# Six-axis palletizing arm with vacuum gripper

**Who and why**
- A rental firm lends palletizing cells to packers for a season at a time. Operators are new, moves are frequent and knocks are certain.
- Middle-priced: first cost matters, but so does the cost of each repair.
- 400 a year.

**Work**
- Tool face carries 20 kg, gripper and load together, centred up to 120 mm from the face.
- Cartons of 280 × 220 × 260 mm, held by the top: 12 kg kept level at up to 5 m/s², 6 kg when tipped on its side.
- Fills a 1,200 × 800 mm pallet, deck at 150 mm, to 1.5 m above the floor. The long side faces the arm, its near edge 500 mm from the swing axis.
- Pallets may stand on any side; no dead sector.
- Three main axes: at least 170°/s.
- Cartons land within 1 mm of the taught place.

**Limits**
- Floor space 650 × 650 mm; under 400 kg complete.
- Indoors, cardboard dust, two shifts.

**Safety and abuse**
- ISO 10218-1.
- In a power cut, arm and carton stay where they are.
- Running into an end of travel at full speed may spoil only small parts that a depot can change.

**Upkeep**
- Position memory survives storage, and its supply can be renewed without re-zeroing.
- Moving cables are replaced without re-crimping.

**Must fit**
- The firm's controller cabinets: 400 V, two size 16B plugs.
- Air at 6 bar, through 8 and 6 mm hoses.
- Tool face to ISO 9409-1-50, M6.
- A flat concrete floor.

**Maker**
- A robot builder with its own machine shop. Tooling must pay back at 400 a year, and a small team assembles with a hoist and hand tools.

# The design

## Two cartons set the reach and the height

The cup lips hang 385 mm below the wrist centre. The far top carton lies 1.28 m from the swing axis. With 100 mm of lift, the wrist must stand at 1.5 + 0.385 + 0.1 = 1.985 m.

I take a 750 mm lower arm and a forearm 840 mm long and 120 mm up, so 750 + √(840² + 120²) = 1.60 m from the shoulder, which itself stands 150 mm out.

| Mounting | Shoulder height | Reach at 1.985 m |
|---|---|---|
| Arm on the floor | 0.465 m | √(1.60² − 1.52²) + 0.15 = 0.65 m: fails |
| On a 550 mm pedestal | 1.015 m | √(1.60² − 0.97²) + 0.15 = 1.42 m |

The pedestal wins. The near bottom carton then needs the elbow 62° down, of 73° available.

## No linkage, no counterweight

The worst load case is the arm stretched level with 20 kg centred 240 mm beyond the wrist centre. With estimated link masses, the shoulder bears (52×0.35 + 19×0.8 + 15×1.29 + 4×1.59 + 20×1.83) × 9.81 ≈ 940 Nm.

A parallel linkage could move the elbow drive down to the shoulder. That drive weighs 10.4 kg, so it would save 10.4 × 9.81 × 0.75 = 77 Nm, or 8%, and cost a rod and its bearings. A plain serial arm is the better trade.

The lower arm stands on one side only. A second cheek would have to go round the shoulder motor, which reaches 186 mm to the other side. The bare forearm reaches 88 mm from the middle and the beam starts at 134 mm, so the forearm folds past it. The reducers' own main bearings carry the overhang; at shoulder and elbow the tilt must still be set against their ratings.

| Axis | Load at rest | Rated torque | Speed |
|---|---|---|---|
| Swing | none | 6.4 × 149.8 × 0.85 = 815 Nm | 190°/s |
| Shoulder | 940 Nm | 9.6 × 121 × 0.85 ≈ 985 Nm | 205°/s |
| Elbow | 335 Nm | 3.8 × 121 × 0.85 ≈ 390 Nm | 210°/s |
| Roll | (20 × 0.24 + 4 × 0.05 for the wrist) × 9.81 = 49 Nm | 51 Nm, set in the amplifier | 400°/s |
| Bend | 49 Nm | 52 Nm, reducer limit | 360°/s |
| Twist | load centred | 33 Nm, reducer limit | 600°/s |

The roll reducer is chosen for its crossed roller bearing: the loaded forearm tilts it with an estimated 270 Nm at rest and 400 Nm in motion, and it takes 580 Nm.

## Cables through the middle of the swing

A swing motor on the axis would push the harness outside, where a full circle winds it up. So the motor stands 108 mm aside and drives a hollow 55:1 reducer through 29 and 79 teeth. A fixed tube with a 48 mm bore leads cables and air up the centre.

The gear pair sits ahead of the reducer, so its 0.2 mm of backlash shrinks to 0.2 / 79 / 55 × 1,749 = 0.08 mm at the wrist centre.

## Full circle, yet with a hard stop

A fixed 20 mm lug and pin on a 124 mm radius would meet at ±171° and leave a dead sector. Instead the turret's pin pushes a dog along a slot in the deck, and they lock at ±182°. The drive's peak of 1,225 Nm puts 9.9 kN on the pin. On a 41 mm lever that is about 520 MPa, elastic for quenched and tempered 42CrMo4.

A hit at 190°/s is another matter. It brings at least ½ × 149 kg·m² (the shoulder's estimate, below) × 3.32² = 820 J. Fully yielded, pin and dog each resist with 20³ / 6 × 750 MPa = 1,000 Nm, so even if they share the work evenly, each must bend by 0.41 rad, or 23°, and further while the drive pushes on. They could break or slip past each other. This stop needs a part that gives way over a longer path.

## Stops that give way before the castings do

At 205°/s the stretched, loaded arm and its rotor bring about ½ × 149 kg·m² (estimated) × 3.58² = 950 J to the shoulder stop. A rigid stop with 1 mm of give would see 950 kN. I use a steel crush tube at each end, 24 mm outside, 18 mm inside and 48 mm long:

- It yields at 198 mm² × 235 MPa = 47 kN.
- The drive's peak plus gravity gives (2,500 + 940) / 0.125 = 28 kN, so normal faults leave it whole.
- I estimate that it folds at 70 kN over 27 mm, taking 1,890 J. If the drive keeps pushing, 950 + 28 × 27 ≈ 1,710 J arrive. A 40 mm tube would fold over 22 mm and take 1,540 J, just short of the 1,570 J that it would then get. This must be tested.

At the elbow, one ductile 24 mm pin serves both ends and bends.

## Motors in the fork, not at the elbow

Concentric shafts from the elbow would fill the forearm, through which the gripper's air and signals must pass. The bend and twist motors therefore lie across the fork and drive by toothed belts under the side covers. At 1.7 kg each they add 21 Nm at the elbow. The forearm harness gets 725 mm of loose length, coiled in the tube, to twist through ±270°.

## Holding cardboard

Fifteen 50 mm cups spread over 270 × 178 mm, inside the carton's top. At 40 kPa on leaky board they pull 15 × 1,385 mm² × 0.04 = 830 N. A 12 kg carton needs 118 N for its weight and about 120 N for 5 m/s² sideways at a friction of 0.5. The gripper valve is open without current, so a power cut keeps the suction on while the air lasts. Then the carton falls, so an air receiver with a check valve must feed the gripper until the carton is propped; its size must be worked out from the air that the ejector uses in that time. The model below has neither this receiver nor the softer swing stop, wrist stops and plugs that the check still asks for, and all of them must be in it before release.

## What the main pieces are made of

| Pieces | Material | Process and what it asks |
|---|---|---|
| Pedestal | S235 | Sawn and cut, welded; top faced afterwards |
| Cladding | DC01 | Laser-cut, bent, powder-coated |
| Base | Cast iron | Sand cast; stock on machined faces |
| Deck, turret, lower arm | Ductile iron | Sand cast; tough at the stops |
| Elbow housing, forearm tube, fork, wrist body, domed and side covers | A356 | Sand cast; 1 kg at the wrist costs 16 Nm at the shoulder |
| Swing and roll gears, wrist shafts | 42CrMo4 | Turned from tempered bar; teeth hobbed last, so no heat warps them |
| Tool flange, elbow pin, sleeves | C45 | Turned |
| Harness liners | Acetal | Moulded with draft; bell mouths |
| Gripper plates, block, tube | 6061 | Milled or turned |

Whether the patterns for sand castings and the liners' moulds pay back at 400 a year isn't shown yet. Motors, reducers, bearings, belts, seals, cups and valves are bought.

## Assembly and service

1. Weld and face the pedestal; dowel and bolt the base to it.
2. Build turret, swing reducer and deck as one unit and lower it over the dog.
3. Add the shoulder drive, lower arm, elbow and forearm tube. Lay the forearm harness in the tube, then fit fork and wrist.
4. Draw in the arm harness from the base with its contacts already in their housings, then shut its clips.
5. Fit the swing and roll motors, then covers, cladding and gripper.

Plug pairs under the domed cover let the forearm harness be changed by itself, once the fork is off. The battery pack keeps the encoders' count while the cabinet is off. With the signal plug live and the power plug pulled, it can be changed without loss. After a hit, the depot renews the crush tube, the elbow pin, or the swing's pin and dog, and inspects that axis. For pin and dog the arm must be lifted off the base.

## Check against the brief

| Target | Verdict |
|---|---|
| 20 kg at 120 mm | Not shown: at rest, shoulder 940 of 985 Nm, roll 49 of 51 Nm, bend 49 of 52 Nm, all on estimated masses. These must be taken from the model, and links lightened or drives enlarged if they come out higher |
| 12 kg level at 5 m/s² | Met: (12×0.515 + 5×0.31 + 4×0.05) × 5 = 40 Nm of 51 |
| 6 kg tipped | Too close to call at rest: (6×0.515 + 5×0.31 + 4×0.05) × 9.81 = 47 Nm of 51; gripper and wrist must be weighed first |
| Pallet to 1.5 m | Met: 1.42 m reach for 1.28 m |
| No dead sector | Met: ±180° |
| 170°/s | Met: slowest is 190°/s |
| Within 1 mm | To be tested |
| 650 mm square | Met: 557 mm over screw heads, cables apart; room for the air receiver is still to be found |
| Under 400 kg | Open: 360 kg by estimate, which leaves 40 kg for the air receiver and the new stops, whose weight must be worked out |
| ISO 10218-1 | To be assessed with the cabinet |
| Power cut | Brakes close, of which the shoulder's must hold 940 / 121 = 7.8 Nm, to be confirmed by its maker; suction stays on while the air lasts; missed for the carton after that, and to be tested with the receiver |
| Full-speed hits | Not shown on the swing, whose stop must be made softer to take the 820 J; shoulder and elbow to be tested; missed on the wrist axes, which have no hard stops. Bend needs a fixed one, roll and twist a dog like the swing's; their places and strength must be worked out, and their weight eats into the shoulder's margin |
| Position memory | Pack change without re-zeroing met; life in storage to be tested |
| Moving cables | Met for the arm harness; missed beyond the elbow, where wires are soldered to the user socket and joined to the leads of valve and switch; the socket must take ready-crimped contacts, and the gripper's lead needs a plug pair ahead of valve and switch, for which room must be found |
| Cabinet, air, tool face, floor | Met: 400 V motors and two 16B sockets; 8 and 6 mm unions; M6 on a 50 mm circle with a 31.5 mm pilot. The floor plate has four 26 mm anchor holes, but the anchors' pull must be worked out |
| Dust, two shifts | To be tested |
| Price | Not costed; first cost, repairs and tooling must be, before release |

Trade-offs that I accept:

- The hose bracket would meet the fork beyond 112° of bend, so the twist must first turn it aside.
- Near a whole turn of twist the outside hoses bend to about R20, too tight for lasting work. A cracked hose drops the carton, so the controller keeps the twist within half a turn either way, which still gives every carton angle. How tightly the hoses bend there must still be measured.
- The lower arm would meet the cladding from about 135° forward and 110° back. A plain 44 mm block on the arm would reach the crush tubes only at about 152° and 102°, and a folding tube gives way for 15° more, so the block runs on round the hub and ends the travel at 115° and 90°. Even a folded tube then halts the arm at about 131° and 106°, short of the cladding; the pallet never needs more.

design.py (build123d, millimetres) builds the pieces and their assembly, and ends with product, the parts list, where each made piece names the folder of its shop programs. Its other words: bodies: what moves as one, the first standing still; joins: how the copies of a body hold; joints: a tree, each at 0 in the pose drawn; after: joints that move first; stops: copies that meet at the end of a range; couples: gears, screws, belts and cables; followers: pushed along until they touch; order: each copy with the way it comes from, and how far; show: about six seconds of the product at work; stands: false if it is held, hung or bolted down; mounted: what a wall, door or bench holds; pushed: stays until it is moved on; yearly: how many are made in a year; spec: the ratings, loads, sizes and flows of such a product; drives: what moves each axis; tools: tool points with their payload; harnesses: wires and cables with their ends, holds and runs, cut to length; tolerances: datums, sizes and fits that matter, by piece. Part 1 of 6:

FILE: design.py
"""Six-axis palletizing arm for 20 kg on a clad pedestal, with a vacuum gripper."""
import functools
import math
from bisect import bisect
from itertools import accumulate
from typing import NamedTuple

from build123d import *


def ring(pcd, count, first=0.0, at=(0, 0)):
    """Places on a bolt circle."""
    return [polar(pcd / 2, first + 360 * k / count, at) for k in range(count)]


def polar(radius, angle, at=(0, 0)):
    return (at[0] + radius * math.cos(math.radians(angle)), at[1] + radius * math.sin(math.radians(angle)))


def grid(us, vs):
    return [(u, v) for u in us for v in vs]


def both(v):
    return (-v, v)


def rect(wide, high, r, at=(0, 0)):
    """An outline is a list of corner circles (u, v, r), anticlockwise, joined by their tangents; a negative r is hollow."""
    return [(at[0] + a * (wide / 2 - r), at[1] + b * (high / 2 - r), r) for a, b in ((1, -1), (1, 1), (-1, 1), (-1, -1))]


def disc(d, at=(0, 0)):
    return [(*at, d / 2)]


def grown(outline, by):
    return [(u, v, r + by) for u, v, r in outline]


def swung(places, angle, at=(0, 0)):
    """Places or an outline, turned about their origin and set down at another."""
    return [(*polar(v, angle + 90, polar(u, angle, at)), *rest) for u, v, *rest in places]


# ---------------------------------------------------------------- sizes: axes and pose
MOUNT_Z = 550  # floor to the mounting face
SHOULDER_HIGH, SHOULDER_OUT, ARM_LONG, ELBOW_UP, FORE_LONG = 465, 150, 750, 120, 840
SWING_POSE, SHOULDER_POSE, FORE_PITCH, TOOL_POSE = 35, -10.5, 20.4, -5
SHOULDER, ARM_HEAD, ROLL = (SHOULDER_OUT, 0), (0, ARM_LONG), (0, ELBOW_UP)

# threads, tools and fits
G18 = 9.728  # ISO 228 G1/8
PITCH = {3: 0.5, 4: 0.7, 5: 0.8, 6: 1, 8: 1.25, 10: 1.5, 12: 1.75, 16: 2, G18: 0.907}
CLEAR = {3: 3.4, 4: 4.5, 5: 5.5, 6: 6.6, 8: 9, 10: 11, 12: 13.5, 16: 17.5}
CAP_HEAD = {3: (5.5, 2.5), 4: (7, 3), 5: (8.5, 4), 6: (10, 5), 8: (13, 6), 10: (16, 8), 12: (18, 10), 16: (24, 14)}  # ISO 4762: head, key
BUTTON_HEAD = {4: (7.6, 2.5), 5: (9.5, 3), 6: (10.5, 4)}  # ISO 7380: head, key
KEY_SEAT = {4: (2.5, 1.8), 6: (3.5, 2.8)}  # DIN 6885: depth in the shaft, in the hub
KEY_LONG = {4: 8, 6: 14}
DRILL_POINT, RUN_OUT, REAM_RUN_OUT, LEAD = 140, 3, 1, 0.5
PLAY, TIGHT, GAP = 0.04, 0.02, 0.1  # off a pilot; on a pressed shaft; between the parts of a bought unit
WIDE_PLAY, SNUG = 0.1, 0.01  # off a pilot that is milled, or whose seat is; interference of a bearing ring or a locating pin
SLIDE, FLOAT = 0.02, 0.5  # a bearing's other ring slides in its seat, and a floating one stands off its shoulder
ARM_DOWEL, WRIST_DOWEL = (8, 20), (4, 16)  # one clocks each bolted joint between the deck and the tool
ZERO_D, TICK_WIDE, TICK_DEEP = 6, 2, 1  # axes 1 to 3 are set to zero by a pin, axes 4 to 6 by a blade in two grooves
STOCK = 3  # on cast faces that are machined
CORD, GROOVE_WIDE, GROOVE_DEEP, LAND = 2, 2.7, 1.5, 3  # O-rings; one round a port is LAND wider than it

# pedestal
BOX_WIDE, BOX_HIGH, SKIN, SEAM, LID_FLANGE = 550, 748, 1.5, 1, 22
FOOT_WIDE, PLATE_THICK, TOP_WIDE, COLUMN_WIDE, COLUMN_WALL, COLUMN_R = BOX_WIDE - 2 * SKIN, 20, 400, 300, 8, 16
TOP_THICK, TOP_LAND = 22, 290  # faced after welding, but for a land inside the base by which it is clamped
FOOT_HOLE, ANCHOR_D, ANCHORS = 240, 26, grid(both(220), both(220))
GUSSET, GUSSET_THICK = [(0, 12), (12, 0), (105, 0), (105, 15), (15, 160), (0, 160)], 10
PANEL_END_SCREWS, PANEL_SIDE_SCREW = grid(both(180), [PLATE_THICK / 2]), (40, PLATE_THICK / 2)
PANEL_WINDOW, GUARD_LAP, GUARD_WALL = rect(220, 170, 20, (0, 648)), 5, 2

# base, from its mounting face
BASE_WIDE, BASE_FOOT, BASE_HIGH, BASE_R, BASE_WALL, BASE_THROAT = 380, 27, 182, 168, 16, 244
BASE_MOUTH, BASE_LIP = 156, 12  # the lip floors the dog's track and every open hole of the deck
BASE_BOLTS, BASE_DOWELS, DOWEL_D, DOWEL_LONG = grid(both(160), both(160)), grid([165], both(110)), 10, 24
DECK_WIDE, DECK_BOLTS, DECK_DOWELS = 330, ring(290, 8, 22.5), ring(290, 2, 90)
PORT_X, PORT_Z, PORT_THICK = -183, 96, 6
PORT_WINDOW, PORT_PLATE = rect(150, 96, 10, (0, PORT_Z)), rect(180, 124, 6, (0, PORT_Z))
PORT_SCREWS = grid(both(82), (PORT_Z - 54, PORT_Z, PORT_Z + 54))
SOCKETS, SOCKET_SCREWS, SOCKET_HOLE, SOCKET_LEVERS = grid(both(48), [100]), grid(both(16), both(51.5)), (35, 86), 57  # size 16B bulkhead housings, and their width over the levers
AIR_PORTS, AIR_HOSES, FORE_HOSE, TOOL_HOSES = grid([0], (92, 120)), (8, 6), 6, (10, 8)  # ejector air and blow-off air; both are thin where axis 4 twists them
UNION_THREAD, ELBOW_THREAD, PANEL_PLAY = {6: 13, 8: 15, 10: 17}, 15, 0.5  # bulkhead fittings by their hose, all of pitch 1
SHELF_Z, SHELF_SIDE = 55, [(PORT_X, -24, 0), (PORT_X + 7, -27, -3), (PORT_X + 11, -63, 1), (PORT_X + 115, -63, 1)]  # its neck is welded on between the sockets
SHELF = SHELF_SIDE + [(u, -v, r) for u, v, r in SHELF_SIDE[::-1]]
BOARD_AT, BOARD_SIZE, BOARD_HOLES, STANDOFF = (-135, 41), (64, 42), grid(both(27.5), both(16.5)), 6
BATTERY_AT, BATTERY_EARS, EARTH_SCREWS = (-112, -40), grid(both(32), [0]), [(-162, -55), (-160, 0)]
CLIP_WIDE, CLIP_WALL, CLIP_REACH, BASE_CLIP_X = 15, 3, 11, -76
ROOT_D, LOOP_D, TRUNK_D, FORE_LOOM_D = 24, 32, 20, 16  # the harness below the turret, in its wide sleeve round the shoulder, in the lower arm, and in the forearm

# axis 1, as heights from the shoulder
DECK_Z, DECK_TOP, SWING_SEAT, SWING_FLANGE, SKIRT_Z, DISC_Z, DOME_Z = -283, -258, -261, -245, -222, -187, -127
SWING_OD, SWING_SPIGOT, SWING_CARRIER, DISC_R = 222, 182, 150, 131
SWING_CASE_BOLTS, SWING_CARRIER_BOLTS, SWING_DOWEL = ring(205, 16, 11.25), ring(122, 9), (-61, 0)
SWING_TOP, SWING_RACE = -182, (170, -251, -192)  # the reducer's upper face; diameter and ends of its roller main bearing
CABLE_TUBE_D, CABLE_TUBE_BORE, CABLE_TUBE_TOP, CABLE_TUBE_FLANGE, CABLE_TUBE_PCD = 55, 48, DOME_Z + 6, 5, 72
LINER_WALL, LINER_PLAY, LINER_SEAT, BELL_R, BELL_HIGH, MOULD_DRAFT = 2, 0.6, 3.5, 12, 14, 0.018  # plastic liners with bell mouths, where the harnesses twist
TUBE_CAP_R, TUBE_CAP_HIGH, TUBE_CAP_SCREWS = 31, 14, grid(both(46), [0])
SWING_MODULE, SWING_TEETH, SWING_RATIO, BACKLASH = 2, (29, 79), 55, 0.05  # backlash in modules
CENTRE_GEAR_Z, CENTRE_GEAR_WIDE, CENTRE_GEAR_BORE, CENTRE_GEAR_SCREWS = -166, 14, 90, ring(114, 6)
CENTRE_BEARING, CENTRE_BEARING_Z, SWING_SEAL = (65, 85, 10), -150, (CABLE_TUBE_D, 72, 8)  # 6813
SWING_MOTOR_ANGLE, SWING_MOTOR_Z, SWING_PLUG = -97, -105, ((-10, -146), -150)
SWING_MOTOR = polar(SWING_MODULE * sum(SWING_TEETH) / 2, SWING_MOTOR_ANGLE)
SWING_OUTLET, CARRIER_SEAL, ELBOW_CARRIER_SEAL = (59, -59), 95, 60  # grease outlet; O-rings inside the carriers' bolt circles
STOP_PIN, STOP_PIN_D, STOP_PIN_LONG, STOP_PIN_SUNK, SWING_ZERO = (124, 0), 20, 54, 31, polar(122, 125)
# Pin and dog bear the swing drive's peak. If the turret runs into them at speed they both bend, and are renewed.
PIN_SCREW, PIN_SCREW_LONG, PIN_SCREW_Y = (STOP_PIN[0], -170), 16, 28  # a set screw holds the pin; its thread begins at this level
DOG_AT, DOG_TRAVEL, DOG_HEAD, DOG_ROOT, DOG_TOP, DOG_PLAY = (-STOP_PIN[0], 0), 24.5, (40, 10), 2, -216, 0.4  # the stop pin pushes a dog along the deck, which stops the swing at 182 degrees either way

# turret: its upright as seen along y, and axis 2 as levels of y
UPRIGHT = [(*SHOULDER, 120), (1, 38, -30), (-59, -108, 45), (-74, -200, 30), (118, -200, 30), (178, -172, -29)]
UPRIGHT_RECESS = [(*SHOULDER, 96), (1, 38, -52), (-59, -108, 26), (-75, -150, 10), (44, -150, 10), (72, -95, -16)]
UPRIGHT_NEAR, UPRIGHT_RIM, RECESS_Y, UPRIGHT_FAR, BARREL_Y, BARREL_R = -62, 18, 33, 72, 105, 116
RECESS_STEPS = [(RECESS_Y, 0), (UPRIGHT_RIM + 2, 5), (UPRIGHT_NEAR, -4)]
RIB_SLOT, RIB_WINDOW, RIB_HOLE_AT, RIB_HOLE_D = [(-60, -98, 11), (-32, -70, 11)], [(-28, -119, 6), (6, -119, 6), (0, -92, 6)], (6, -42), 42
RIB_HOLE = disc(RIB_HOLE_D, RIB_HOLE_AT)
NOSE_SLOT = rect(58, 18, 4, (20, -136))
TURRET_CLIP, TURRET_CLIP_Y, LOOP_CLIP, LOOP_CLIP_Y, LOOP_CLIP_ANGLE = (0, -85), 17, (18, -122), 96, -20
SHOULDER_MOTOR_Y, SHOULDER_PLUG, SHOULDER_ZERO = 24, (SHOULDER_OUT, 73), 124
SHOULDER_WALL, SHOULDER_SEAT, SHOULDER_FLANGE, SHOULDER_FACE, SHOULDER_WEB = 47, 74, 94, 120, 142
SHOULDER_OD, SHOULDER_SPIGOT, SHOULDER_CARRIER = 208, 174, 150
SHOULDER_CASE_BOLTS, SHOULDER_CARRIER_BOLTS, SHOULDER_DOWEL = ring(192, 16, 11.25), ring(120, 12, 15), (60, 0)

# stops of axes 2 and 3: a block at each end of the lower arm meets them just beyond the controller's range
SHOULDER_SPAN, ELBOW_SPAN, LUG_WIDE = (-90, 115), (-240, 73), 44  # from the lower arm upright and the forearm square to it
LUG_SWEEP, LUG_FACE = (-15, 40), 14  # the shoulder's block runs round the arm's hub to these angles, and its ends stand this far beyond them; so even a folded crush tube halts the arm short of the cladding
# A block on the turret has a crush tube at each end, which bears the shoulder drive's peak. If the arm runs into it at speed it folds up, and is renewed.
SHOULDER_STOP_R, SHOULDER_STOP_Y, STOP_BLOCK = 125, 125, (26, 26, 8)  # the block's height, width and straight ends
CRUSH_D, CRUSH_BORE, CRUSH_LONG, CRUSH_FLOOR, CRUSH_SCREW = 24, 18, 48, 6, (6, 16)
PAD_THICK, PAD_STEM, PAD_GRIP = 5, 6, 0.3  # a urethane buffer in the tube's mouth
OVERRUN, CRUSH_SQUARE = 1, 6.5  # the arm's block touches the buffer so many degrees past a limit, and lies square on the tube so many further on
ELBOW_STOP_R, ELBOW_PIN_D, BUFFER_D, BUFFER_GRIP, BUFFER_BOSS_D, ELBOW_STOP = 100, 24, 30, 0.05, 52, (80, 40)  # the pin's length in its boss and in its buffer
BLOCK_SKEW = 9  # the arm's block stands this far ahead of its centre line
ELBOW_BUFFER, BOSS_ROOT = (polar(r, 90 + BLOCK_SKEW + sum(ELBOW_SPAN) / 2) for r in (ELBOW_STOP_R, 56))  # one buffer serves both ends


def stop_seat(limit, sweep):
    """An end of the turret's block, which bears a crush tube: z points at the arm's block when it has turned from upright past a limit, x away from the shoulder."""
    hand, slant = math.copysign(1, limit), math.radians(CRUSH_SQUARE)
    angle = 90 - limit - sweep - hand * (OVERRUN + CRUSH_SQUARE)
    touch = (LUG_FACE - (SHOULDER_STOP_R - CRUSH_D / 2) * math.sin(slant)) / math.cos(slant)
    (x, z), (out_x, out_z), (on_x, on_z) = polar(touch + PAD_THICK + CRUSH_LONG, angle - hand * 90, polar(SHOULDER_STOP_R, angle, SHOULDER)), polar(1, angle), polar(1, angle + hand * 90)
    return Plane((x, SHOULDER_STOP_Y, z), x_dir=(out_x, 0, out_z), z_dir=(on_x, 0, on_z))


STOP_SEATS = [stop_seat(limit, sweep) for limit, sweep in zip(SHOULDER_SPAN, LUG_SWEEP)]

# lower arm: rows of z, back, front, inner face, outer face, corner radius
ARM_ROWS = [(0, -104, 104, 134, 225, 24), (60, -102, 93, 141, 233, 24), (125, -98, 75, 149, 240, 23), (200, -94, 61, 153, 245, 22), (290, -90, 51, 154, 247, 21),
            (390, -87, 46, 154, 246, 21), (500, -86, 46, 154, 242, 21), (600, -84, 51, 152, 237, 21), (680, -83, 63, 146, 232, 22), (ARM_LONG, -81, 80, 139, 226, 22)]
ARM_PARTING, ARM_DRAFT = 196, 0.6
ARM_WALL, ARM_HOLES, ARM_HOLE_D = 8, [(-15, 226), (-15, 542)], 44
ARM_CLIP_Y, ARM_LAND_Y, ARM_SEAT_Y, CLIP_PLATE_SPAN, ARM_EARTH = 219, 229, 237, 30, (-30, 10)  # a clip's plate lies on a land inside, and its screws on a seat outside
ARM_MARKS = [((-12, 170), 44, 155), ((-13, 604), 39, 155)]  # sunk arrows: place, half length, floor
COVER_Y, COVER_THICK, GROMMET_HOLE = 224, 3, 44
SHOULDER_POCKET, ELBOW_POCKET, COVER_LAP = 144, 110, 13

# elbow housing, about axis 3 with x along the forearm
ELBOW_R, ELBOW_FLOOR, ELBOW_MOTOR_Y, ELBOW_PLUG, ELBOW_ZERO = 84, 31, 26, (-10, -54), (0, -88)
ELBOW_CUBE, ELBOW_CUBE_Y = rect(26, 32, 2, (0, -93)), (62, 84)  # the zero pad of axis 3
ELBOW_WALL, ELBOW_SEAT, ELBOW_FLANGE, ELBOW_FACE, ELBOW_WEB = 44, 92, 110, 128, 148
ELBOW_OD, ELBOW_SPIGOT, ELBOW_CARRIER = 166, 130, 112
ELBOW_CASE_BOLTS, ELBOW_CARRIER_BOLTS, ELBOW_DOWEL = ring(149, 16, 11.25), ring(84, 9), (-42, 0)
HOUSING_WALL, HOUSING_FRONT, HOUSING_PADS, HOUSING_PAD_Z = 7, 121, grid((52, 98), both(32)), 215
HOUSING_ROWS = [((-75, -5), (52, 213), 80, (4, 2.4), 0.6), ((10, 5), (80, 212), 82, (4, 2.6), 0.56), ((75, 28), (102, 211), 82, (4, 2.8), 0.5), ((HOUSING_FRONT, 37), (HOUSING_FRONT, 210), 82, (4, 2.8), 0.48)]
LID_SLANT, LID_ENDS, LID_HALF = 51.5, (-129, 110), 79
LID = Plane((-41, 0, 120), x_dir=Vector(1, 0, 0).rotate(Axis.Y, -LID_SLANT), z_dir=Vector(0, 0, 1).rotate(Axis.Y, -LID_SLANT))
LID_SCREWS = [(s, side * v) for s, v in ((-89, 46), (0, 69.5), (80, 62)) for side in (-1, 1)]
DOME_ROWS = [(3, -127, 108, 77, 4), (17, -110, 102, 68, 3.8), (31, -91, 94, 57, 3.6), (40, -64, 70, 40, 3), (45, -18, 28, 14, 2.2)]  # height, ends, half width, fullness
DOME_WALL, DOME_RIM = 5, 4
ROLL_MARK, ROLL_ZERO = ((154, ELBOW_UP), 36, 11), (10, 20, 78)  # sunk arrow: place, half length, half width; zero pads: length, width, radius
MOTOR_LEAD_HOLE, MOTOR_LEAD_HOLE_D, MOTOR_LEAD_BOSS, MOTOR_LEADS_D, ROLL_PLUG_X, ROLL_PLUG_R = (-6, -24), 24, (76, 89), 10, 138, 74
HEAD_CLIP, HEAD_CLIP_Z = (0, 0), 107
ENTRY_AT, ENTRY_ANGLE, ENTRY_Y, ENTRY_WALL, ENTRY_WINDOW = (66, 120), 15, 84, 14, rect(56, 36, 12)  # the harness and its plugs pass this window
HOOD, HOOD_HIGH, HOOD_ROOF, HOOD_ROOM, HOOD_SCREWS = rect(88, 60, 8, (6, 0)), 32, 3, rect(66, 36, 8.5, (5, 0)), grid((-29, 42), both(24))  # it leads the harness off along the wall
HOOD_MOUTH, HOOD_INSERT, HOOD_SEAT = (38, 50), 26, 27  # the wall that squeezes the square insert

# axis 4, as levels of x in the elbow housing
ROLL_MOTOR_X, ROLL_SEAT, ROLL_FLANGE, ROLL_SEAM, ROLL_FACE, ROLL_PLATE = 104, 156, 176, 182, 194, (190, 206)
ROLL_OD, ROLL_SPIGOT, ROLL_OUTPUT, ROLL_RACE, ROLL_SHAFT, ROLL_PLATE_D, GUIDE_D = 142, 85, 110, 120, 38, 118, 28  # the reducer's crossed roller bearing carries the forearm: it takes 580 Nm of tilt, and the loaded forearm asks 270 at rest and 400 in motion
ROLL_SEAL, ROLL_SEAL_X, GUIDE_COLLAR_X = (35, 45, 7), 113, 110
ROLL_HUB_D, ROLL_HUB_STEP, ROLL_HUB_END, TUBE_WEB, WEB_BORE, GUARD_SCREWS = 84, 250, 303, (301, 313), 34, ring(74, 2, 90)  # the hub of the roll flange is bolted to a web in the forearm tube
ROLL_CASE_BOLTS, ROLL_OUTPUT_BOLTS, WEB_BOLTS = ring(132, 12, 15), ring(100, 16, 11.25), ring(60, 8, 22.5)
TUBE_FRONT_BOLTS = [polar(54, side + angle) for side in (0, 180) for angle in (-35, 0, 35)]  # in line with the fork's side windows
ROLL_DOWEL, WEB_DOWEL, FORK_DOWEL = (38, 0), (30, 0), (0, 54)
ROLL_MODULE, ROLL_TEETH, ROLL_RATIO = 1, (40, 56), 50
ROLL_MOTOR = (0, ELBOW_UP + ROLL_MODULE * sum(ROLL_TEETH) / 2)

# forearm, from the wrist centre
TUBE_REAR, TUBE_FRONT, TUBE_R, TUBE_WAIST, FORK_SPIGOT, FORK_BACK = ROLL_SEAM + 1 - FORE_LONG, -380, 73, (64, -515, 1500), 92, -368
ROLL_NECK_R, TUBE_WALL = 75, 8  # at the seam of axis 4
CHAMBER_D, TAPE_SPAN, TAPE_THICK = 120, (-516, -416), 0.5  # the room in which the harness coils, and its lining
WRIST_R, FORK_Y, FORK_GAP, FORK_STEP, FORK_BOSS, FORK_WEB, FORK_CROTCH, CROTCH_R, FORK_RIM = 57, 70, 54, 51, 46, 58, -122, 34, 10
COVER_REAR, COVER_FACE, COVER_FLAT, COVER_SEAT, COVER_WALL = -338, 88, 34, 75, 3.5
FORK_SIDE = [(0, 0, WRIST_R), (-255, 157, -100), (-310, 34, 30), (-323, 49, 15), (-323, -49, 15), (-310, -34, 30), (-255, -157, -100)]
COVER_SCREWS = [(51, 0), *grid((0, -104, -244), both(51)), *grid([-318], both(56))]
COVER_BOSSES = grid((-76, -31), both(45))
USER_PLATE, USER_Z, USER_THICK, USER_SCREWS = rect(152, 54, 6, (-217, 0)), 56, 3, grid((-285, -151), both(21))
USER_SEAT, USER_WALL = grown(USER_PLATE, 0.5), 5  # the wall under and round the plate's seat
USER_SOCKET, USER_SOCKET_HOLE, USER_PORTS = (-271, 0), 16.5, grid([-238], both(14))

# wrist drives, as levels of y
BELT_PITCH, PULLEY_TEETH, PULLEY_OD, PULLEY_RIM, PULLEY_WIDE = 5, 20, 30.7, 35, 12  # HTD 5M
GAP_DEEP, GAP_ROOT_R, GAP_TIP_R, GAP_TIP_ANGLE = 2.2, 1.6, 0.5, 8.2  # HTD 5M groove: a round root, flanks that open by 7 degrees, round tips
BEND_BELT, TWIST_BELT, BELT_WIDE, BELT_BACK = 425, 565, 9, 1.7
BEND_MOTOR, TWIST_MOTOR = (((PULLEY_TEETH * BELT_PITCH - belt) / 2, 0) for belt in (BEND_BELT, TWIST_BELT))
LEDGE_Y, MOTOR_PLATE, MOTOR_PLATE_THICK, MOTOR_PLATE_SCREWS, TENSION = 50, rect(66, 90, 8), 4, grid(both(22), both(38.5)), 1.5
PULLEY_Y, WASHER_THICK, STUB_D, SHAFT_BEARING, COLLAR_D = 67, 2, 11, (15, 28, 7), 18  # 6902
HUB_SEAL, END_PLAY = (COLLAR_D, 24, 4), 0.1
SHIM_D, SLEEVE_LONG, SET_BACK = 21, 8, 0.5  # DIN 988; shoulders and ends stand back, so that the end screws clamp hubs and inner rings against the collar
HUB_Y, HUB_FLANGE, HUB_D, HUB_SPIGOT, HUB_PCD = 65, 63, 72, 50, 62
SPLINE_SCREWS, SPLINE_DOWEL = ring(HUB_PCD, 12, 15), (HUB_PCD / 2, 0)
WRIST_Y, BEND_SEAT, BEND_FLANGE, BEND_OD, BEND_SPLINE, BEND_BOLTS, BEND_RATIO, BEND_HUB_END = 45, 23, 41, 90, 70, ring(82, 8, 22.5), 100, 43
SIDE_BEARING, SIDE_BEARING_Y, WRIST_SEAL = (35, 47, 7), -31, (38, 50, 6)  # 6807
MITRE_MODULE, MITRE_TEETH, MITRE_BACK, WAVE_WIDE = 1.5, 20, 23, 13

# axis 6 and the tool, as heights from the wrist centre
NECK_D, NECK_Z, TWIST_FLANGE, TWIST_FACE, FLANGE_STEP, FLANGE_Z, FLANGE_D = 99, -71, -88, -102, -115, -120, 82
TWIST_BOLTS, TWIST_SPIGOT, TWIST_RATIO, FLANGE_BOLTS, FLANGE_SEAT, FLANGE_SPIGOT = ring(90, 12, 15), 70, 50, ring(72, 8, 22.5), -106, 40
FLANGE_DOWEL = (34, 0)
CARTRIDGE_D, CARTRIDGE_TOP, CARTRIDGE_SEAT, CARTRIDGE_END, CARTRIDGE_SCREWS, TWIST_WAVE_Z = 36, -25, -47, -51, grid(both(22), both(7)), -59
TOOL_FACE, TOOL_PILOT, TOOL_DOWEL_D, (TOOL_DOWEL, *TOOL_BOLTS) = 63, 31.5, 6, ring(50, 8)  # ISO 9409-1-50, M6
BRACKET_Z, BRACKET_SEAT, PILOT_HIGH, BRACKET_REACH, BRACKET_SPREAD = -126, -123, 4, 108, 25
BRACKET_PORTS = [polar(BRACKET_REACH, angle) for angle in (BRACKET_SPREAD, 0)]
BRACKET = [(0, 0, TOOL_FACE / 2), (*BRACKET_PORTS[1], 16), (*BRACKET_PORTS[0], 14)]
STEM_D, STEM_BORE, STEM_BLEND, STEM_HEAD_Z, STEM_FOOT_D, STEM_FOOT_Z, STEM_SCREWS = 28, 18, 4, -129, 58, -302, ring(47, 4, 45)
BLOCK_Z, BLOCK_LONG, BLOCK_WIDE, CAP_THICK, BLOCK_SCREWS = -308, 220, 100, 11, grid(both(91), both(41))
PLATE_Z, GASKET_Z, CUP_PLATE_Z, CUPS_Z, LIP_Z, CUP_D = -338, -345, -346, -352, -385, 50
BLOCK_MID = (BLOCK_Z + PLATE_Z) / 2
CAP_SCREWS = grid(both(42), (BLOCK_MID - 8, BLOCK_MID + 8))
AIR_X = -80
GRIP_PLATE, CUP_COLUMNS, CUP_ROWS = rect(270, 170, 4), [55 * k for k in range(-2, 3)], (-64, 0, 64)
CUPS = grid(CUP_COLUMNS, CUP_ROWS)
GRIP_SCREWS = grid((-82.5, -27.5, 27.5, 82.5), (*both(78), 13)) + grid(both(128), both(32)) + grid((AIR_X - 13, AIR_X + 13), [-28])  # round the rim, down the middle, and beside the air channel
EJECTOR_D, EJECTOR_X, GALLERY_D, GALLERY_Y, CHANNEL_WIDE, CHANNEL_DEEP, PORT_D = 19, (-74, 20), 12, -27, 8, 3, 8
EJECTOR_STEPS, EJECTOR_SEALS = (17, 15), (EJECTOR_X[0] + 5, EJECTOR_X[1] - 6)  # the bore narrows past each port, so that no O-ring is squeezed over one
AIR_ELBOW, BLOW_PORT, SWITCH_PORT, VALVE_AT = (AIR_X, -66), (22, GALLERY_Y - 5), (92, GALLERY_Y), (77, 24)
BLOCK_PORTS = [(AIR_X, 0), (CUP_COLUMNS[1], 0), (CUP_COLUMNS[3], GALLERY_Y)]  # air, suction, gallery
VALVE_SCREWS = grid((VALVE_AT[0] - 11, VALVE_AT[0] + 1), [VALVE_AT[1] + 16])
CARTON = (280, 220, 260)
BRACKET_ASIDE = 90  # the hose bracket would meet the fork from 112 degrees of bend on, so the twist turns it aside before the wrist folds further


class Motor(NamedTuple):
    """A servo motor: its flange lies on z = 0 and its shaft points up."""
    frame: float
    long: float
    brake: float  # the brake and the encoder begin this far from the rear end
    encoder: float
    cap: float
    flange: float
    pilot: float
    pcd: float
    screw: int
    collar: tuple  # diameter and end of the shaft's two steps
    stub: tuple
    key: int
    end_screw: int

    def bolts(self, at=(0, 0)):
        return ring(self.pcd, 4, 45, at)

    def key_z(self):
        return (self.collar[1] + self.stub[1]) / 2


SWING_SERVO = Motor(120, 162, 87, 36, 72, 12, 95, 135, 8, (24, 46), (19, 61.5), 6, 6)
SHOULDER_SERVO = SWING_SERVO._replace(long=210)
ELBOW_SERVO = Motor(80, 179, 66, 24, 62, 10, 70, 90, 5, (22, 20), (19, 40), 6, 6)
WRIST_SERVO = Motor(60, 112, 58, 36, 52, 6, 50, 70, 4, (14, 17), (STUB_D, 28.5), 4, 4)
POWER_SOCKET, ENCODER_SOCKET = (72, 0, 70), (40, -10, 11)  # on the two large motors: x, y, and z from the rear end
POWER_PLUG, ENCODER_PLUG = (54, 34), 38  # out to the knee and on to the cable; out to the cable


# ---------------------------------------------------------------- features
CUT, KEEP = Mode.SUBTRACT, Mode.INTERSECT
CENTRE = [(0, 0)]


def level(axis, w):
    """The sketch plane square to an axis at w. Its u, v are y, z on "X"; x, z on "Y"; x, y on "Z". A slanted axis is a Plane."""
    if isinstance(axis, Plane):
        return axis.offset(w)
    return {"X": Plane.YZ.offset(w), "Y": Plane.XZ.offset(-w), "Z": Plane.XY.offset(w)}[axis]


def spot(axis, at, w):
    return level(axis, w).from_local_coords((at[0], at[1], 0))


def way(axis, a=0, b=1):
    """The direction from level a to level b."""
    return (level(axis, b).origin - level(axis, a).origin).normalized()


def tangents(outline):
    """For each corner circle of an outline, the points where the edge meets and leaves it."""
    lines = []
    for (u0, v0, r0), (u1, v1, r1) in zip(outline, outline[1:] + outline[:1]):
        a = math.atan2(v1 - v0, u1 - u0) - math.acos((r0 - r1) / math.hypot(u1 - u0, v1 - v0))
        lines.append((polar(r0, math.degrees(a), (u0, v0)), polar(r1, math.degrees(a), (u1, v1))))
    return [(lines[k - 1][1], lines[k][0]) for k in range(len(outline))]


def sketch(outline, plane=Plane.XY):
    if len(outline) == 1:
        u, v, r = outline[0]
        return plane * Face(Wire.make_circle(r, Plane((u, v, 0))))
    edges, ends = [], tangents(outline)
    for (u, v, r), (meets, leaves), (onward, _) in zip(outline, ends, ends[1:] + ends[:1]):
        if math.dist(meets, leaves) > 1e-6:
            a, b = (math.degrees(math.atan2(p[1] - v, p[0] - u)) for p in (meets, leaves))
            half = (b - a) % 360 / 2 if r > 0 else -((a - b) % 360) / 2
            edges.append(Edge.make_three_point_arc(meets, polar(abs(r), a + half, (u, v)), leaves))
        edges.append(Edge.make_line(leaves, onward))
    return plane * Face(Wire(edges))


def sharp(points):
    return [(u, v, 0) for u, v in points]


def pad(axis, outline, a, b, mode=Mode.ADD):
    """Extrudes an outline from level a to level b."""
    return extrude(sketch(outline, level(axis, a)), abs(b - a), dir=way(axis, a, b), mode=mode)


def rods(axis, places, d, a, b, mode=Mode.ADD):
    return extrude([sketch(disc(d, at), level(axis, a)) for at in places], abs(b - a), dir=way(axis, a, b), mode=mode)


def drafted(axis, outline, steps, mode=Mode.ADD):
    """Lofts an outline through steps of (level, growth)."""
    return loft([sketch(grown(outline, by), level(axis, w)) for w, by in steps], ruled=True, mode=mode)


def half_section(axis, profile, at):
    plane = Plane(spot(axis, at, 0), x_dir=level(axis, 0).x_dir, z_dir=level(axis, 0).x_dir.cross(way(axis)))
    corners = []
    for before, here, after in zip(profile[-1:] + profile[:-1], profile, profile[1:] + profile[:1]):
        tip = Vector(here[:2])
        back, on = ((Vector(p[:2]) - tip).normalized() for p in (before, after))
        half, r = math.radians(back.get_angle(on)) / 2, here[2] if len(here) > 2 else 0
        corners.append([tip + back * (r / math.tan(half)), tip + (back + on).normalized() * (r / math.sin(half) - r), tip + on * (r / math.tan(half))] if r else [tip])
    edges = []
    for here, after in zip(corners, corners[1:] + corners[:1]):
        if len(here) > 1:
            edges.append(Edge.make_three_point_arc(*here))
        edges.append(Edge.make_line(here[-1], after[0]))
    return plane * Face(Wire(edges))


def turned(axis, profile, at=(0, 0), mode=Mode.ADD):
    """Revolves a profile of (radius, level) or (radius, level, blend) about an axis through at."""
    return revolve(half_section(axis, profile, at), Axis(spot(axis, at, 0), way(axis)), mode=mode)


def steps(rows, lead=0.0):
    """The profile of a stepped shaft or bore: rows of (d, from, to), rising. A lead breaks a shaft's outer corners if positive, a bore's if negative."""
    points = [(d / 2, w) for d, a, b in rows for w in (a, b)]
    if not lead:
        return points
    profile, beyond = [], -math.copysign(math.inf, lead)
    for k, (r, w) in enumerate(points):
        side = 1 if k % 2 else -1
        other = points[k + side][0] if 0 <= k + side < len(points) else beyond
        broken = (r - other) / lead > 1.5
        profile += [(r, w - side * abs(lead)), (r - lead, w)][::side] if broken else [(r, w)]
    return profile


class Round(NamedTuple):
    """A turned piece about z: its outside and its bore as rows of (d, from, to), and the lead-in at every edge. waist: the diameter between two flanges, and its blend into them; root: the radius at the foot of a shoulder."""
    outside: list
    bore: list = []
    lead: float = 0.5
    waist: tuple = (0, 0)
    root: float = 0

    def profile(self):
        inner = steps(self.bore, -self.lead) or [(0, self.outside[0][1]), (0, self.outside[-1][2])]
        feet = [(min(d, onward) / 2, w) for (d, _, w), (onward, _, _) in zip(self.outside, self.outside[1:])]
        return [(r, w, self.waist[1] * near(2 * r, self.waist[0]) + self.root * ((r, w) in feet)) for r, w in steps(self.outside, self.lead)] + inner[::-1]


class Bore(NamedTuple):
    """A round seat or face, milled from top to floor. cored: what is open already; a fit has a finish pass and a lead-in."""
    name: str
    axis: object
    places: list
    d: float
    top: float
    floor: float
    cored: float = 0
    fit: bool = False
    spigot: float = 0  # the diameter of what stays standing in the middle


class Pocket(NamedTuple):
    """All that lies inside an outline is milled away from top to floor."""
    name: str
    axis: object
    outline: list
    top: float
    floor: float
    band: float = math.inf  # the metal reaches only this far in from the outline


class Drilled(NamedTuple):
    name: str
    axis: object
    places: list
    d: float
    top: float
    floor: float
    reamed: bool = False


class Tapped(NamedTuple):
    """The thread reaches floor, and the tap drill RUN_OUT pitches further."""
    name: str
    axis: object
    places: list
    d: float
    top: float
    floor: float


def tap_drill(d):
    return round(d - PITCH[d] + 0.01, 1)


def ream_drill(d):
    return round(d) - (0.2 if d < 13 else 0.5)


def o_groove(name, axis, places, bore, face, inward):
    return Bore(f"{name} O-ring groove", axis, places, bore + 2 * GROOVE_WIDE, face, face + inward * GROOVE_DEEP, spigot=bore)


def sealed_seat(name, axis, at, d, face, floor, cored):
    """A seat with a step at its mouth, in which an O-ring lies round the spigot."""
    step = face + math.copysign(GROOVE_DEEP, floor - face)
    return [Bore(f"{name} O-ring step", axis, [at], d + 2 * GROOVE_WIDE, face, step, cored), Bore(name, axis, [at], d, step, floor, cored, True)]


def dowel_hole(axis, at, size, face, inward):
    """For one half of a dowel that stands in a joint face."""
    d, long = size
    return Drilled("dowel hole", axis, [at], d, face, face + inward * (long / 2 + 0.5), True)


def tick(axis, a, b, top, inward, deep=TICK_DEEP):
    return Pocket("zero groove", axis, [(*a, TICK_WIDE / 2), (*b, TICK_WIDE / 2)], top, top + inward * deep)


def grease_way(name, axis, at, top, seat, end, d=5):
    """A sunk G1/8 port, and the way from it to a gear room."""
    thread_end = seat + math.copysign(10, end - seat)
    return [Bore(f"{name} seat", axis, [at], 15, top, seat), Tapped(name, axis, [at], G18, seat, thread_end), Drilled(f"{name} way", axis, [at], d, thread_end, end)]


def shifted(places, by):
    return [(u + by[0], v + by[1], *rest) for u, v, *rest in places]


def key_seat(d, key, z):
    """For a key on the +x side of a shaft along z."""
    half = (KEY_LONG[key] - key) / 2
    return Pocket("key seat", "X", [(0, z - half, key / 2), (0, z + half, key / 2)], d / 2, d / 2 - KEY_SEAT[key][0])


def keyway(d, key, a, b):
    pad("Z", sharp([(0, -key / 2), (d / 2 + KEY_SEAT[key][1], -key / 2), (d / 2 + KEY_SEAT[key][1], key / 2), (0, key / 2)]), a, b, CUT)


def flank(module, teeth, play):
    """Points (radius, half the tooth's angle) up an involute flank of 20 degrees."""
    pitch = module * teeth / 2
    base, root, tip = pitch * math.cos(math.radians(20)), pitch - 1.25 * module, pitch + module
    involute = lambda r: math.tan(a := math.acos(min(base / r, 1))) - a
    half = (math.pi * module / 2 - play) / (2 * pitch) + involute(pitch)
    return [(r, math.degrees(half - involute(r))) for r in (root + (tip - root) * k / 6 for k in range(7))]


def toothed(flank_points, teeth, point):
    """The closed outline of a gear; point(radius, angle) places each spot of a flank."""
    edges = []
    for k in range(teeth):
        up, down = ([point(r, 360 * k / teeth + side * a) for r, a in flank_points][::-side] for side in (-1, 1))
        onward = point(flank_points[0][0], 360 * (k + 1) / teeth - flank_points[0][1])
        edges += [Edge.make_spline(up), Edge.make_line(up[-1], down[0]), Edge.make_spline(down), Edge.make_line(down[-1], onward)]
    return Wire(edges)


def spur_teeth(module, teeth, a, b):
    """Cuts the teeth into the blank that is being built; one stands on +x."""
    outline = toothed(flank(module, teeth, BACKLASH * module), teeth, lambda r, angle: Vector(*polar(r, angle), a))
    extrude(Face(outline), b - a, dir=(0, 0, 1), mode=KEEP)


def cut_profile(cut):
    """The section of a round cut, as (radius, depth)."""
    r, deep, cone = cut.d / 2, abs(cut.floor - cut.top), math.tan(math.radians(90 - DRILL_POINT / 2))
    if isinstance(cut, Tapped):
        core, end = tap_drill(cut.d) / 2, deep + RUN_OUT * PITCH[cut.d]
        return [(0, 0), (r, 0), (r, deep), (core, deep), (core, end), (0, end + core * cone)]
    if isinstance(cut, Drilled) and cut.reamed:
        core, end = ream_drill(cut.d) / 2, deep + REAM_RUN_OUT
        return [(0, 0), (r, 0), (r, deep), (core, deep), (core, end), (0, end + core * cone)]
    if isinstance(cut, Drilled):
        return [(0, 0), (r, 0), (r, deep), (0, deep + r * cone)]
    if cut.spigot:
        return [(r, 0), (r, deep), (cut.spigot / 2, deep), *([(cut.spigot / 2, LEAD), (cut.spigot / 2 - LEAD, 0)] if cut.fit else [(cut.spigot / 2, 0)])]
    return [(0, 0), *([(r + LEAD, 0), (r, LEAD)] if cut.fit else [(r, 0)]), (r, deep), (0, deep)]


def machine(cuts):
    """Takes seats, pockets and holes out of the part that is being built."""
    for cut in cuts:
        if isinstance(cut, Pocket):
            pad(cut.axis, cut.outline, cut.top, cut.floor, CUT)
            continue
        profile = [(r, cut.top + math.copysign(deep, cut.floor - cut.top)) for r, deep in cut_profile(cut)]
        add([Solid.revolve(half_section(cut.axis, profile, at), 360, Axis(spot(cut.axis, at, 0), way(cut.axis))) for at in cut.places], mode=CUT)


def blend(part, radius, where):
    """Fillets the edges whose middle passes the test where(x, y, z)."""
    fillet([edge for edge in part.edges() if where(*edge.position_at(0.5))], radius)


def near(a, b, within=0.01):
    return abs(a - b) < within


def section(x, y0, y1, z0, z1, n, mid, slope=0.0):
    """A sculpted outline across X: y0 to y1 wide at height mid, z0 to z1 high; n is its fullness, or (above, below)."""
    y, half, edges = (y0 + y1) / 2, (y1 - y0) / 2, []
    for high, power in zip((z1 - mid, z0 - mid), n if isinstance(n, tuple) else (n, n)):
        lean = min(slope * abs(high), 0.6 * half)
        turns = [k * math.pi / 400 for k in range(401)]
        rise = [abs(math.sin(t)) ** (2 / power) if 0 < k < 400 else 0 for k, t in enumerate(turns)]
        fine = [Vector(x, y + (half - lean * r) * math.copysign(abs(math.cos(t)) ** (2 / power), math.cos(t)), mid + high * r) for t, r in zip(turns, rise)]
        run = [0, *accumulate((b - a).length for a, b in zip(fine, fine[1:]))]
        spots = [(bisect(run, s := run[-1] * k / 12) - 1, s) for k in range(1, 12)]
        points = [fine[0], *(fine[i] + (fine[i + 1] - fine[i]) * ((s - run[i]) / (run[i + 1] - run[i])) for i, s in spots), fine[-1]]
        ways = [Vector(0, -lean, side * high).normalized() * (run[-1] / 12) for side in (1, -1)]
        edges.append(Edge.make_spline(points, ways, parameters=list(range(13)), scale=False))
    return Wire(edges)


def fan(rows, wall=0.0, ruled=False, mode=Mode.ADD):
    """Lofts through leaning sections that are symmetric about y = 0: (foot x, z), (head x, z), half width, fullness, share of the height at the widest line."""
    faces = []
    for (x0, z0), (x1, z1), half, n, widest in rows:
        high = math.hypot(x1 - x0, z1 - z0)
        place = Pos(x0, 0, z0) * Rot(0, math.degrees(math.atan2(x1 - x0, z1 - z0)), 0)
        faces.append(place * Face(section(0, wall - half, half - wall, wall, high - wall, n, widest * high)))
    return loft(faces, ruled=ruled, mode=mode)


# ---------------------------------------------------------------- castings: each as poured, its list of cuts, and the piece
def fixture_holes(axis, places, a, b):
    """Work that is too large for the vise is bolted to the machine's table through these"""
    return Drilled("fixture holes", axis, places, CLEAR[6], a, b)


def machined(casting, cuts):
    with BuildPart() as piece:
        add(casting)
        machine(cuts)
    return piece.part


def cast_base():
    foot, top, inner = BASE_FOOT + 2, BASE_HIGH + STOCK, BASE_R - BASE_WALL
    with BuildPart() as base:
        drafted("Z", rect(BASE_WIDE, BASE_WIDE, 30), [(-STOCK, 0), (foot, -1.5)])
        turned("Z", [(0, 10), (BASE_R + 12, 10), (BASE_R + 12, foot), (BASE_R, foot, 8), (BASE_R - 5, top), (0, top)])
        drafted("Z", rect(100, 200, 10, (PORT_X + 44.5, 0)), [(10, 0), (168, -3.5)])
        turned("Z", [(0, -STOCK), (inner, -STOCK), (inner - 4, 128, 20), (BASE_THROAT / 2, 152, 8), (BASE_THROAT / 2, BASE_HIGH - BASE_LIP, 8),
                     (BASE_MOUTH / 2, BASE_HIGH - BASE_LIP, 4), (BASE_MOUTH / 2, top), (0, top)], mode=CUT)
        for at in BASE_FIXTURE.places:
            drafted("Z", disc(24, at), [(-STOCK, 0), (6, -1)], CUT)
        pad("X", PORT_WINDOW, PORT_X - 10, -100, CUT)
    return base.part


BASE_FIXTURE = fixture_holes("Z", grid(both(115), both(170)), BASE_FOOT + 2, -STOCK - 1)
BASE_CUTS = [
    Pocket("mounting face", "Z", rect(BASE_WIDE + 20, BASE_WIDE + 20, 30), -STOCK, 0, 100),
    Bore("deck face", "Z", CENTRE, 2 * BASE_R + 8, BASE_HIGH + STOCK, BASE_HIGH, BASE_MOUTH),
    Bore("bolt seats", "Z", BASE_BOLTS, 32, BASE_FOOT + 2, BASE_FOOT),
    Drilled("bolt holes", "Z", BASE_BOLTS, CLEAR[16], 0, BASE_FOOT + 3),
    Drilled("foot dowels", "Z", BASE_DOWELS, DOWEL_D, 0, 14, True),
    Drilled("deck dowels", "Z", DECK_DOWELS, DOWEL_D, BASE_HIGH, BASE_HIGH - 12, True),
    Tapped("deck threads", "Z", DECK_BOLTS, 12, BASE_HIGH, BASE_HIGH - 24),
    Pocket("connector face", "X", rect(230, 150, 11, (0, 106)), PORT_X - 7, PORT_X),
    Tapped("connector plate threads", "X", PORT_SCREWS, 5, PORT_X, PORT_X + 11),
]


def make_base():
    return machined(cast_base(), [BASE_FIXTURE, *BASE_CUTS])


def clip_screw(at, angle, d=TRUNK_D):
    """Where the screw of a cable clip stands, if its tab points along angle."""
    return polar(d / 2 + CLIP_REACH, angle, at)


TURRET_CLIP_SCREW, LOOP_CLIP_SCREW = clip_screw(TURRET_CLIP, 0, ROOT_D), clip_screw(LOOP_CLIP, LOOP_CLIP_ANGLE + 90, LOOP_D)
NOSE_ROOM = [(84, -104, 12), (116, -128, 10)]  # the nose is cored out through its slot
PINION_ROOM = SWING_MODULE * (SWING_TEETH[0] + 4)


def stop_block(root=0):
    """The outline of the cranked block between the two crush tubes, as cast; its root reaches further in, to the barrel."""
    high, _, long = STOP_BLOCK
    inner = -high / 2 - root
    rear, front = ([seat.from_local_coords((u, 0, v)) for u, v in ((inner, 0), (inner, STOCK), (high / 2, STOCK), (high / 2, -long))] for seat in STOP_SEATS)
    return sharp([(corner.X, corner.Z) for corner in rear + front[::-1]])


def stop_face(seat):
    """The cut across an end of the block."""
    high, wide, _ = STOP_BLOCK
    ends = (seat.from_local_coords((u, 0, 11)) for u in both(high / 2 + 1))
    return Pocket("crush tube seat", "Y", [(end.X, end.Z, 11) for end in ends], SHOULDER_STOP_Y + wide / 2, BARREL_Y + STOCK)

def cast_turret():
    barrel_end, skirt_end, gear_room = BARREL_Y + STOCK, SKIRT_Z - STOCK, SWING_SPIGOT / 2 + 2
    with BuildPart() as turret:
        drafted("Y", UPRIGHT, [(UPRIGHT_NEAR, -17), (UPRIGHT_FAR - 10, 0), (UPRIGHT_FAR, -0.3)])
        blend(turret, 3, lambda x, y, z: near(y, UPRIGHT_FAR))
        pad("X", sharp([(UPRIGHT_NEAR, -190), (28, 130), (-100, 130), (-100, -190)]), -150, 300, CUT)  # the rim leans out to the nose
        pad("Z", rect(300, 200, 8, (-90, UPRIGHT_RIM - 100)), -260, 150, CUT)  # behind the barrel only a rib is left
        pad("Y", rect(16, 14, 2, (62, 47)), UPRIGHT_RIM, UPRIGHT_NEAR, CUT)  # the rim ends blunt, so that it fills
        pad("Z", disc(600), -260, DISC_Z, CUT)
        drafted("Y", UPRIGHT_RECESS, RECESS_STEPS, CUT)
        turned("Y", [(0, 50), (BARREL_R + 0.5, 50), (BARREL_R - 0.5, barrel_end), (0, barrel_end)], SHOULDER)
        pad("Y", rect(122, 122, 12, SHOULDER), RECESS_Y, SHOULDER_MOTOR_Y - STOCK)
        pad("Z", rect(26, 22, 3, (SHOULDER_OUT, 77)), 112, SHOULDER_ZERO + 1)
        pad("Y", stop_block(), UPRIGHT_FAR - 4, SHOULDER_STOP_Y + STOP_BLOCK[1] / 2)
        pad("Y", stop_block(22), UPRIGHT_FAR - 4, BARREL_Y - 3)
        pad("Y", [(*polar(LOOP_D / 2, LOOP_CLIP_ANGLE + 90, LOOP_CLIP), 6), (*LOOP_CLIP_SCREW, 9)], UPRIGHT_FAR - 4, LOOP_CLIP_Y)
        turned("Z", [(0, skirt_end), (SWING_OD / 2, skirt_end), (SWING_OD / 2 + 1, DISC_Z, 3), (DISC_R, DISC_Z, 3), (DISC_R - 1, -170, 5), (109, -170, 8), (96, DOME_Z, 6), (0, DOME_Z)])
        turned("Z", [(0, DISC_Z + 1), (42, DISC_Z + 1, 4), (40, -120), (0, -120)], SWING_MOTOR)
        pad("Z", rect(122, 122, 14, SWING_MOTOR), DOME_Z - 1, SWING_MOTOR_Z + STOCK)
        turned("Z", [(0, -175), (28, -175), (14, DOME_Z - 4, 5), (0, DOME_Z - 4)], (70, -70))  # boss beside the grease outlet
        pad("Y", rect(22, 34, 4, (SWING_PLUG[0][0], SWING_PLUG[0][1] + 6)), SWING_PLUG[1] + 8, SWING_PLUG[1] - 3)
        rods("Z", [STOP_PIN], STOP_PIN_D + 1, DISC_Z - 3, DISC_Z + 5)
        pad("Y", rect(44, 20, 5, (TURRET_CLIP[0] + 16, TURRET_CLIP[1])), RECESS_Y, TURRET_CLIP_Y)
        turned("Z", [(0, skirt_end), (gear_room - 5, skirt_end), (gear_room - 5, -199), (gear_room, -194), (gear_room, -148, 4), (86, -139, 3), (52, -139, 3),
                     (50, CENTRE_BEARING_Z - 2), (27, CENTRE_BEARING_Z - 2), (27, DOME_Z), (0, DOME_Z)], mode=CUT)
        turned("Y", [(0, 15), (30, 15), (30, SHOULDER_WALL), (SHOULDER_SPIGOT / 2 - STOCK, SHOULDER_WALL, 3), (SHOULDER_SPIGOT / 2 - STOCK, SHOULDER_SEAT + STOCK),
                     (SHOULDER_OD / 2 - 2, SHOULDER_SEAT + STOCK, 3), (SHOULDER_OD / 2 - 2, barrel_end), (0, barrel_end)], SHOULDER, CUT)
        turned("Z", [(0, -172), (PINION_ROOM / 2 - 5, -172, 5), (PINION_ROOM / 2 - STOCK, SWING_MOTOR_Z + STOCK), (0, SWING_MOTOR_Z + STOCK)], SWING_MOTOR, CUT)
        pad("Y", RIB_SLOT, RECESS_Y - 1, UPRIGHT_FAR + 1, CUT)
        pad("Y", RIB_WINDOW, RECESS_Y, UPRIGHT_FAR + 1, CUT)
        pad("Y", RIB_HOLE, RECESS_Y - 1, UPRIGHT_FAR + 1, CUT)
        pad("Y", grown(RIB_HOLE, 4), RECESS_Y, UPRIGHT_RIM - 1, CUT)  # room for the grommet's lip
        pad("X", NOSE_SLOT, 102, 200, CUT)
        pad("Y", NOSE_ROOM, -24, 52, CUT)
    return turret.part


TURRET_FIXTURE = fixture_holes("Z", [polar(122, angle) for angle in (90, 165, 205)], DISC_Z, -169)
TURRET_CUTS = [
    Bore("skirt face", "Z", CENTRE, SWING_OD + 6, SKIRT_Z - STOCK, SKIRT_Z, SWING_SPIGOT - 6),
    *sealed_seat("swing reducer seat", "Z", (0, 0), SWING_SPIGOT, SKIRT_Z, -194, SWING_SPIGOT - 6),
    Bore("bearing boss", "Z", CENTRE, 104, CENTRE_BEARING_Z - 2, CENTRE_BEARING_Z, 54),
    Bore("centre bearing seat", "Z", CENTRE, CENTRE_BEARING[1] + SLIDE, CENTRE_BEARING_Z, CENTRE_BEARING_Z + CENTRE_BEARING[2] + FLOAT, 54, True),
    Bore("seal seat", "Z", CENTRE, SWING_SEAL[1], CENTRE_BEARING_Z + CENTRE_BEARING[2] + FLOAT, DOME_Z - 3, 54, True),
    Bore("tube clearance", "Z", CENTRE, CABLE_TUBE_D + 4, DOME_Z - 3, DOME_Z + 1, 54),
    Bore("stop pin seat", "Z", [STOP_PIN], STOP_PIN_D + 2, DISC_Z - 3, DISC_Z - 1),
    Drilled("stop pin hole", "Z", [STOP_PIN], STOP_PIN_D, DISC_Z - 1, DISC_Z - 1 + STOP_PIN_SUNK, True),
    Drilled("swing zero hole", "Z", [SWING_ZERO], ZERO_D, DISC_Z, -169, True),
    TURRET_FIXTURE,
    Tapped("swing case threads", "Z", SWING_CASE_BOLTS, 8, SKIRT_Z, SKIRT_Z + 19.5),
    Pocket("swing motor face", "Z", rect(130, 130, 11, SWING_MOTOR), SWING_MOTOR_Z + STOCK, SWING_MOTOR_Z),
    *sealed_seat("swing motor pilot", "Z", SWING_MOTOR, SWING_SERVO.pilot, SWING_MOTOR_Z, SWING_MOTOR_Z - 5, PINION_ROOM - 10),
    Bore("pinion room", "Z", [SWING_MOTOR], PINION_ROOM, SWING_MOTOR_Z - 5, -177),
    Bore("outlet plug seat", "Z", [SWING_OUTLET], 17, DOME_Z, DOME_Z - 2),
    Tapped("swing grease outlet", "Z", [SWING_OUTLET], G18, DOME_Z - 2, DOME_Z - 19),
    Tapped("swing motor threads", "Z", SWING_SERVO.bolts(SWING_MOTOR), 8, SWING_MOTOR_Z, SWING_MOTOR_Z - 15.5),
    Pocket("shoulder zero notch", "Z", [(SHOULDER_OUT, y, ZERO_D / 2) for y in (62, 92)], SHOULDER_ZERO + 1, SHOULDER_ZERO - ZERO_D / 2),
    Bore("barrel face", "Y", [SHOULDER], 2 * BARREL_R + 2, BARREL_Y + STOCK, BARREL_Y, SHOULDER_OD - 4),
    Bore("flange room", "Y", [SHOULDER], SHOULDER_OD + 2, BARREL_Y, SHOULDER_SEAT, SHOULDER_SPIGOT - 6),
    *sealed_seat("shoulder reducer seat", "Y", SHOULDER, SHOULDER_SPIGOT, SHOULDER_SEAT, SHOULDER_WALL + 4, SHOULDER_SPIGOT - 6),
    Tapped("shoulder case threads", "Y", shifted(SHOULDER_CASE_BOLTS, SHOULDER), 8, SHOULDER_SEAT, SHOULDER_SEAT - 17.5),
    *map(stop_face, STOP_SEATS),
    Drilled("way to the stop pin's screw", "Y", [PIN_SCREW], CLEAR[8], UPRIGHT_FAR, PIN_SCREW_Y),
    Tapped("thread of the stop pin's screw", "Y", [PIN_SCREW], 8, PIN_SCREW_Y, STOP_PIN_D / 2 - 4),
    Tapped("loop clip thread", "Y", [LOOP_CLIP_SCREW], 6, LOOP_CLIP_Y, LOOP_CLIP_Y - 11),
    Pocket("shoulder motor face", "Y", rect(126, 126, 12, SHOULDER), SHOULDER_MOTOR_Y - STOCK, SHOULDER_MOTOR_Y),
    *sealed_seat("shoulder motor pilot", "Y", SHOULDER, SHOULDER_SERVO.pilot, SHOULDER_MOTOR_Y, SHOULDER_MOTOR_Y + 5, 60),
    Tapped("shoulder motor threads", "Y", SHOULDER_SERVO.bolts(SHOULDER), 8, SHOULDER_MOTOR_Y, SHOULDER_MOTOR_Y + 15.5),
    Bore("shoulder plug seat", "Y", [SHOULDER_PLUG], 17, RECESS_Y, RECESS_Y + 3),
    Tapped("shoulder grease port", "Y", [SHOULDER_PLUG], G18, RECESS_Y + 3, SHOULDER_WALL + 2),
    Bore("swing plug seat", "Y", [SWING_PLUG[0]], 17, SWING_PLUG[1] - 4, SWING_PLUG[1]),
    Tapped("swing grease port", "Y", [SWING_PLUG[0]], G18, SWING_PLUG[1], SWING_PLUG[1] + 17),
    Tapped("trunk clip thread", "Y", [TURRET_CLIP_SCREW], 6, TURRET_CLIP_Y, TURRET_CLIP_Y + 11),
]
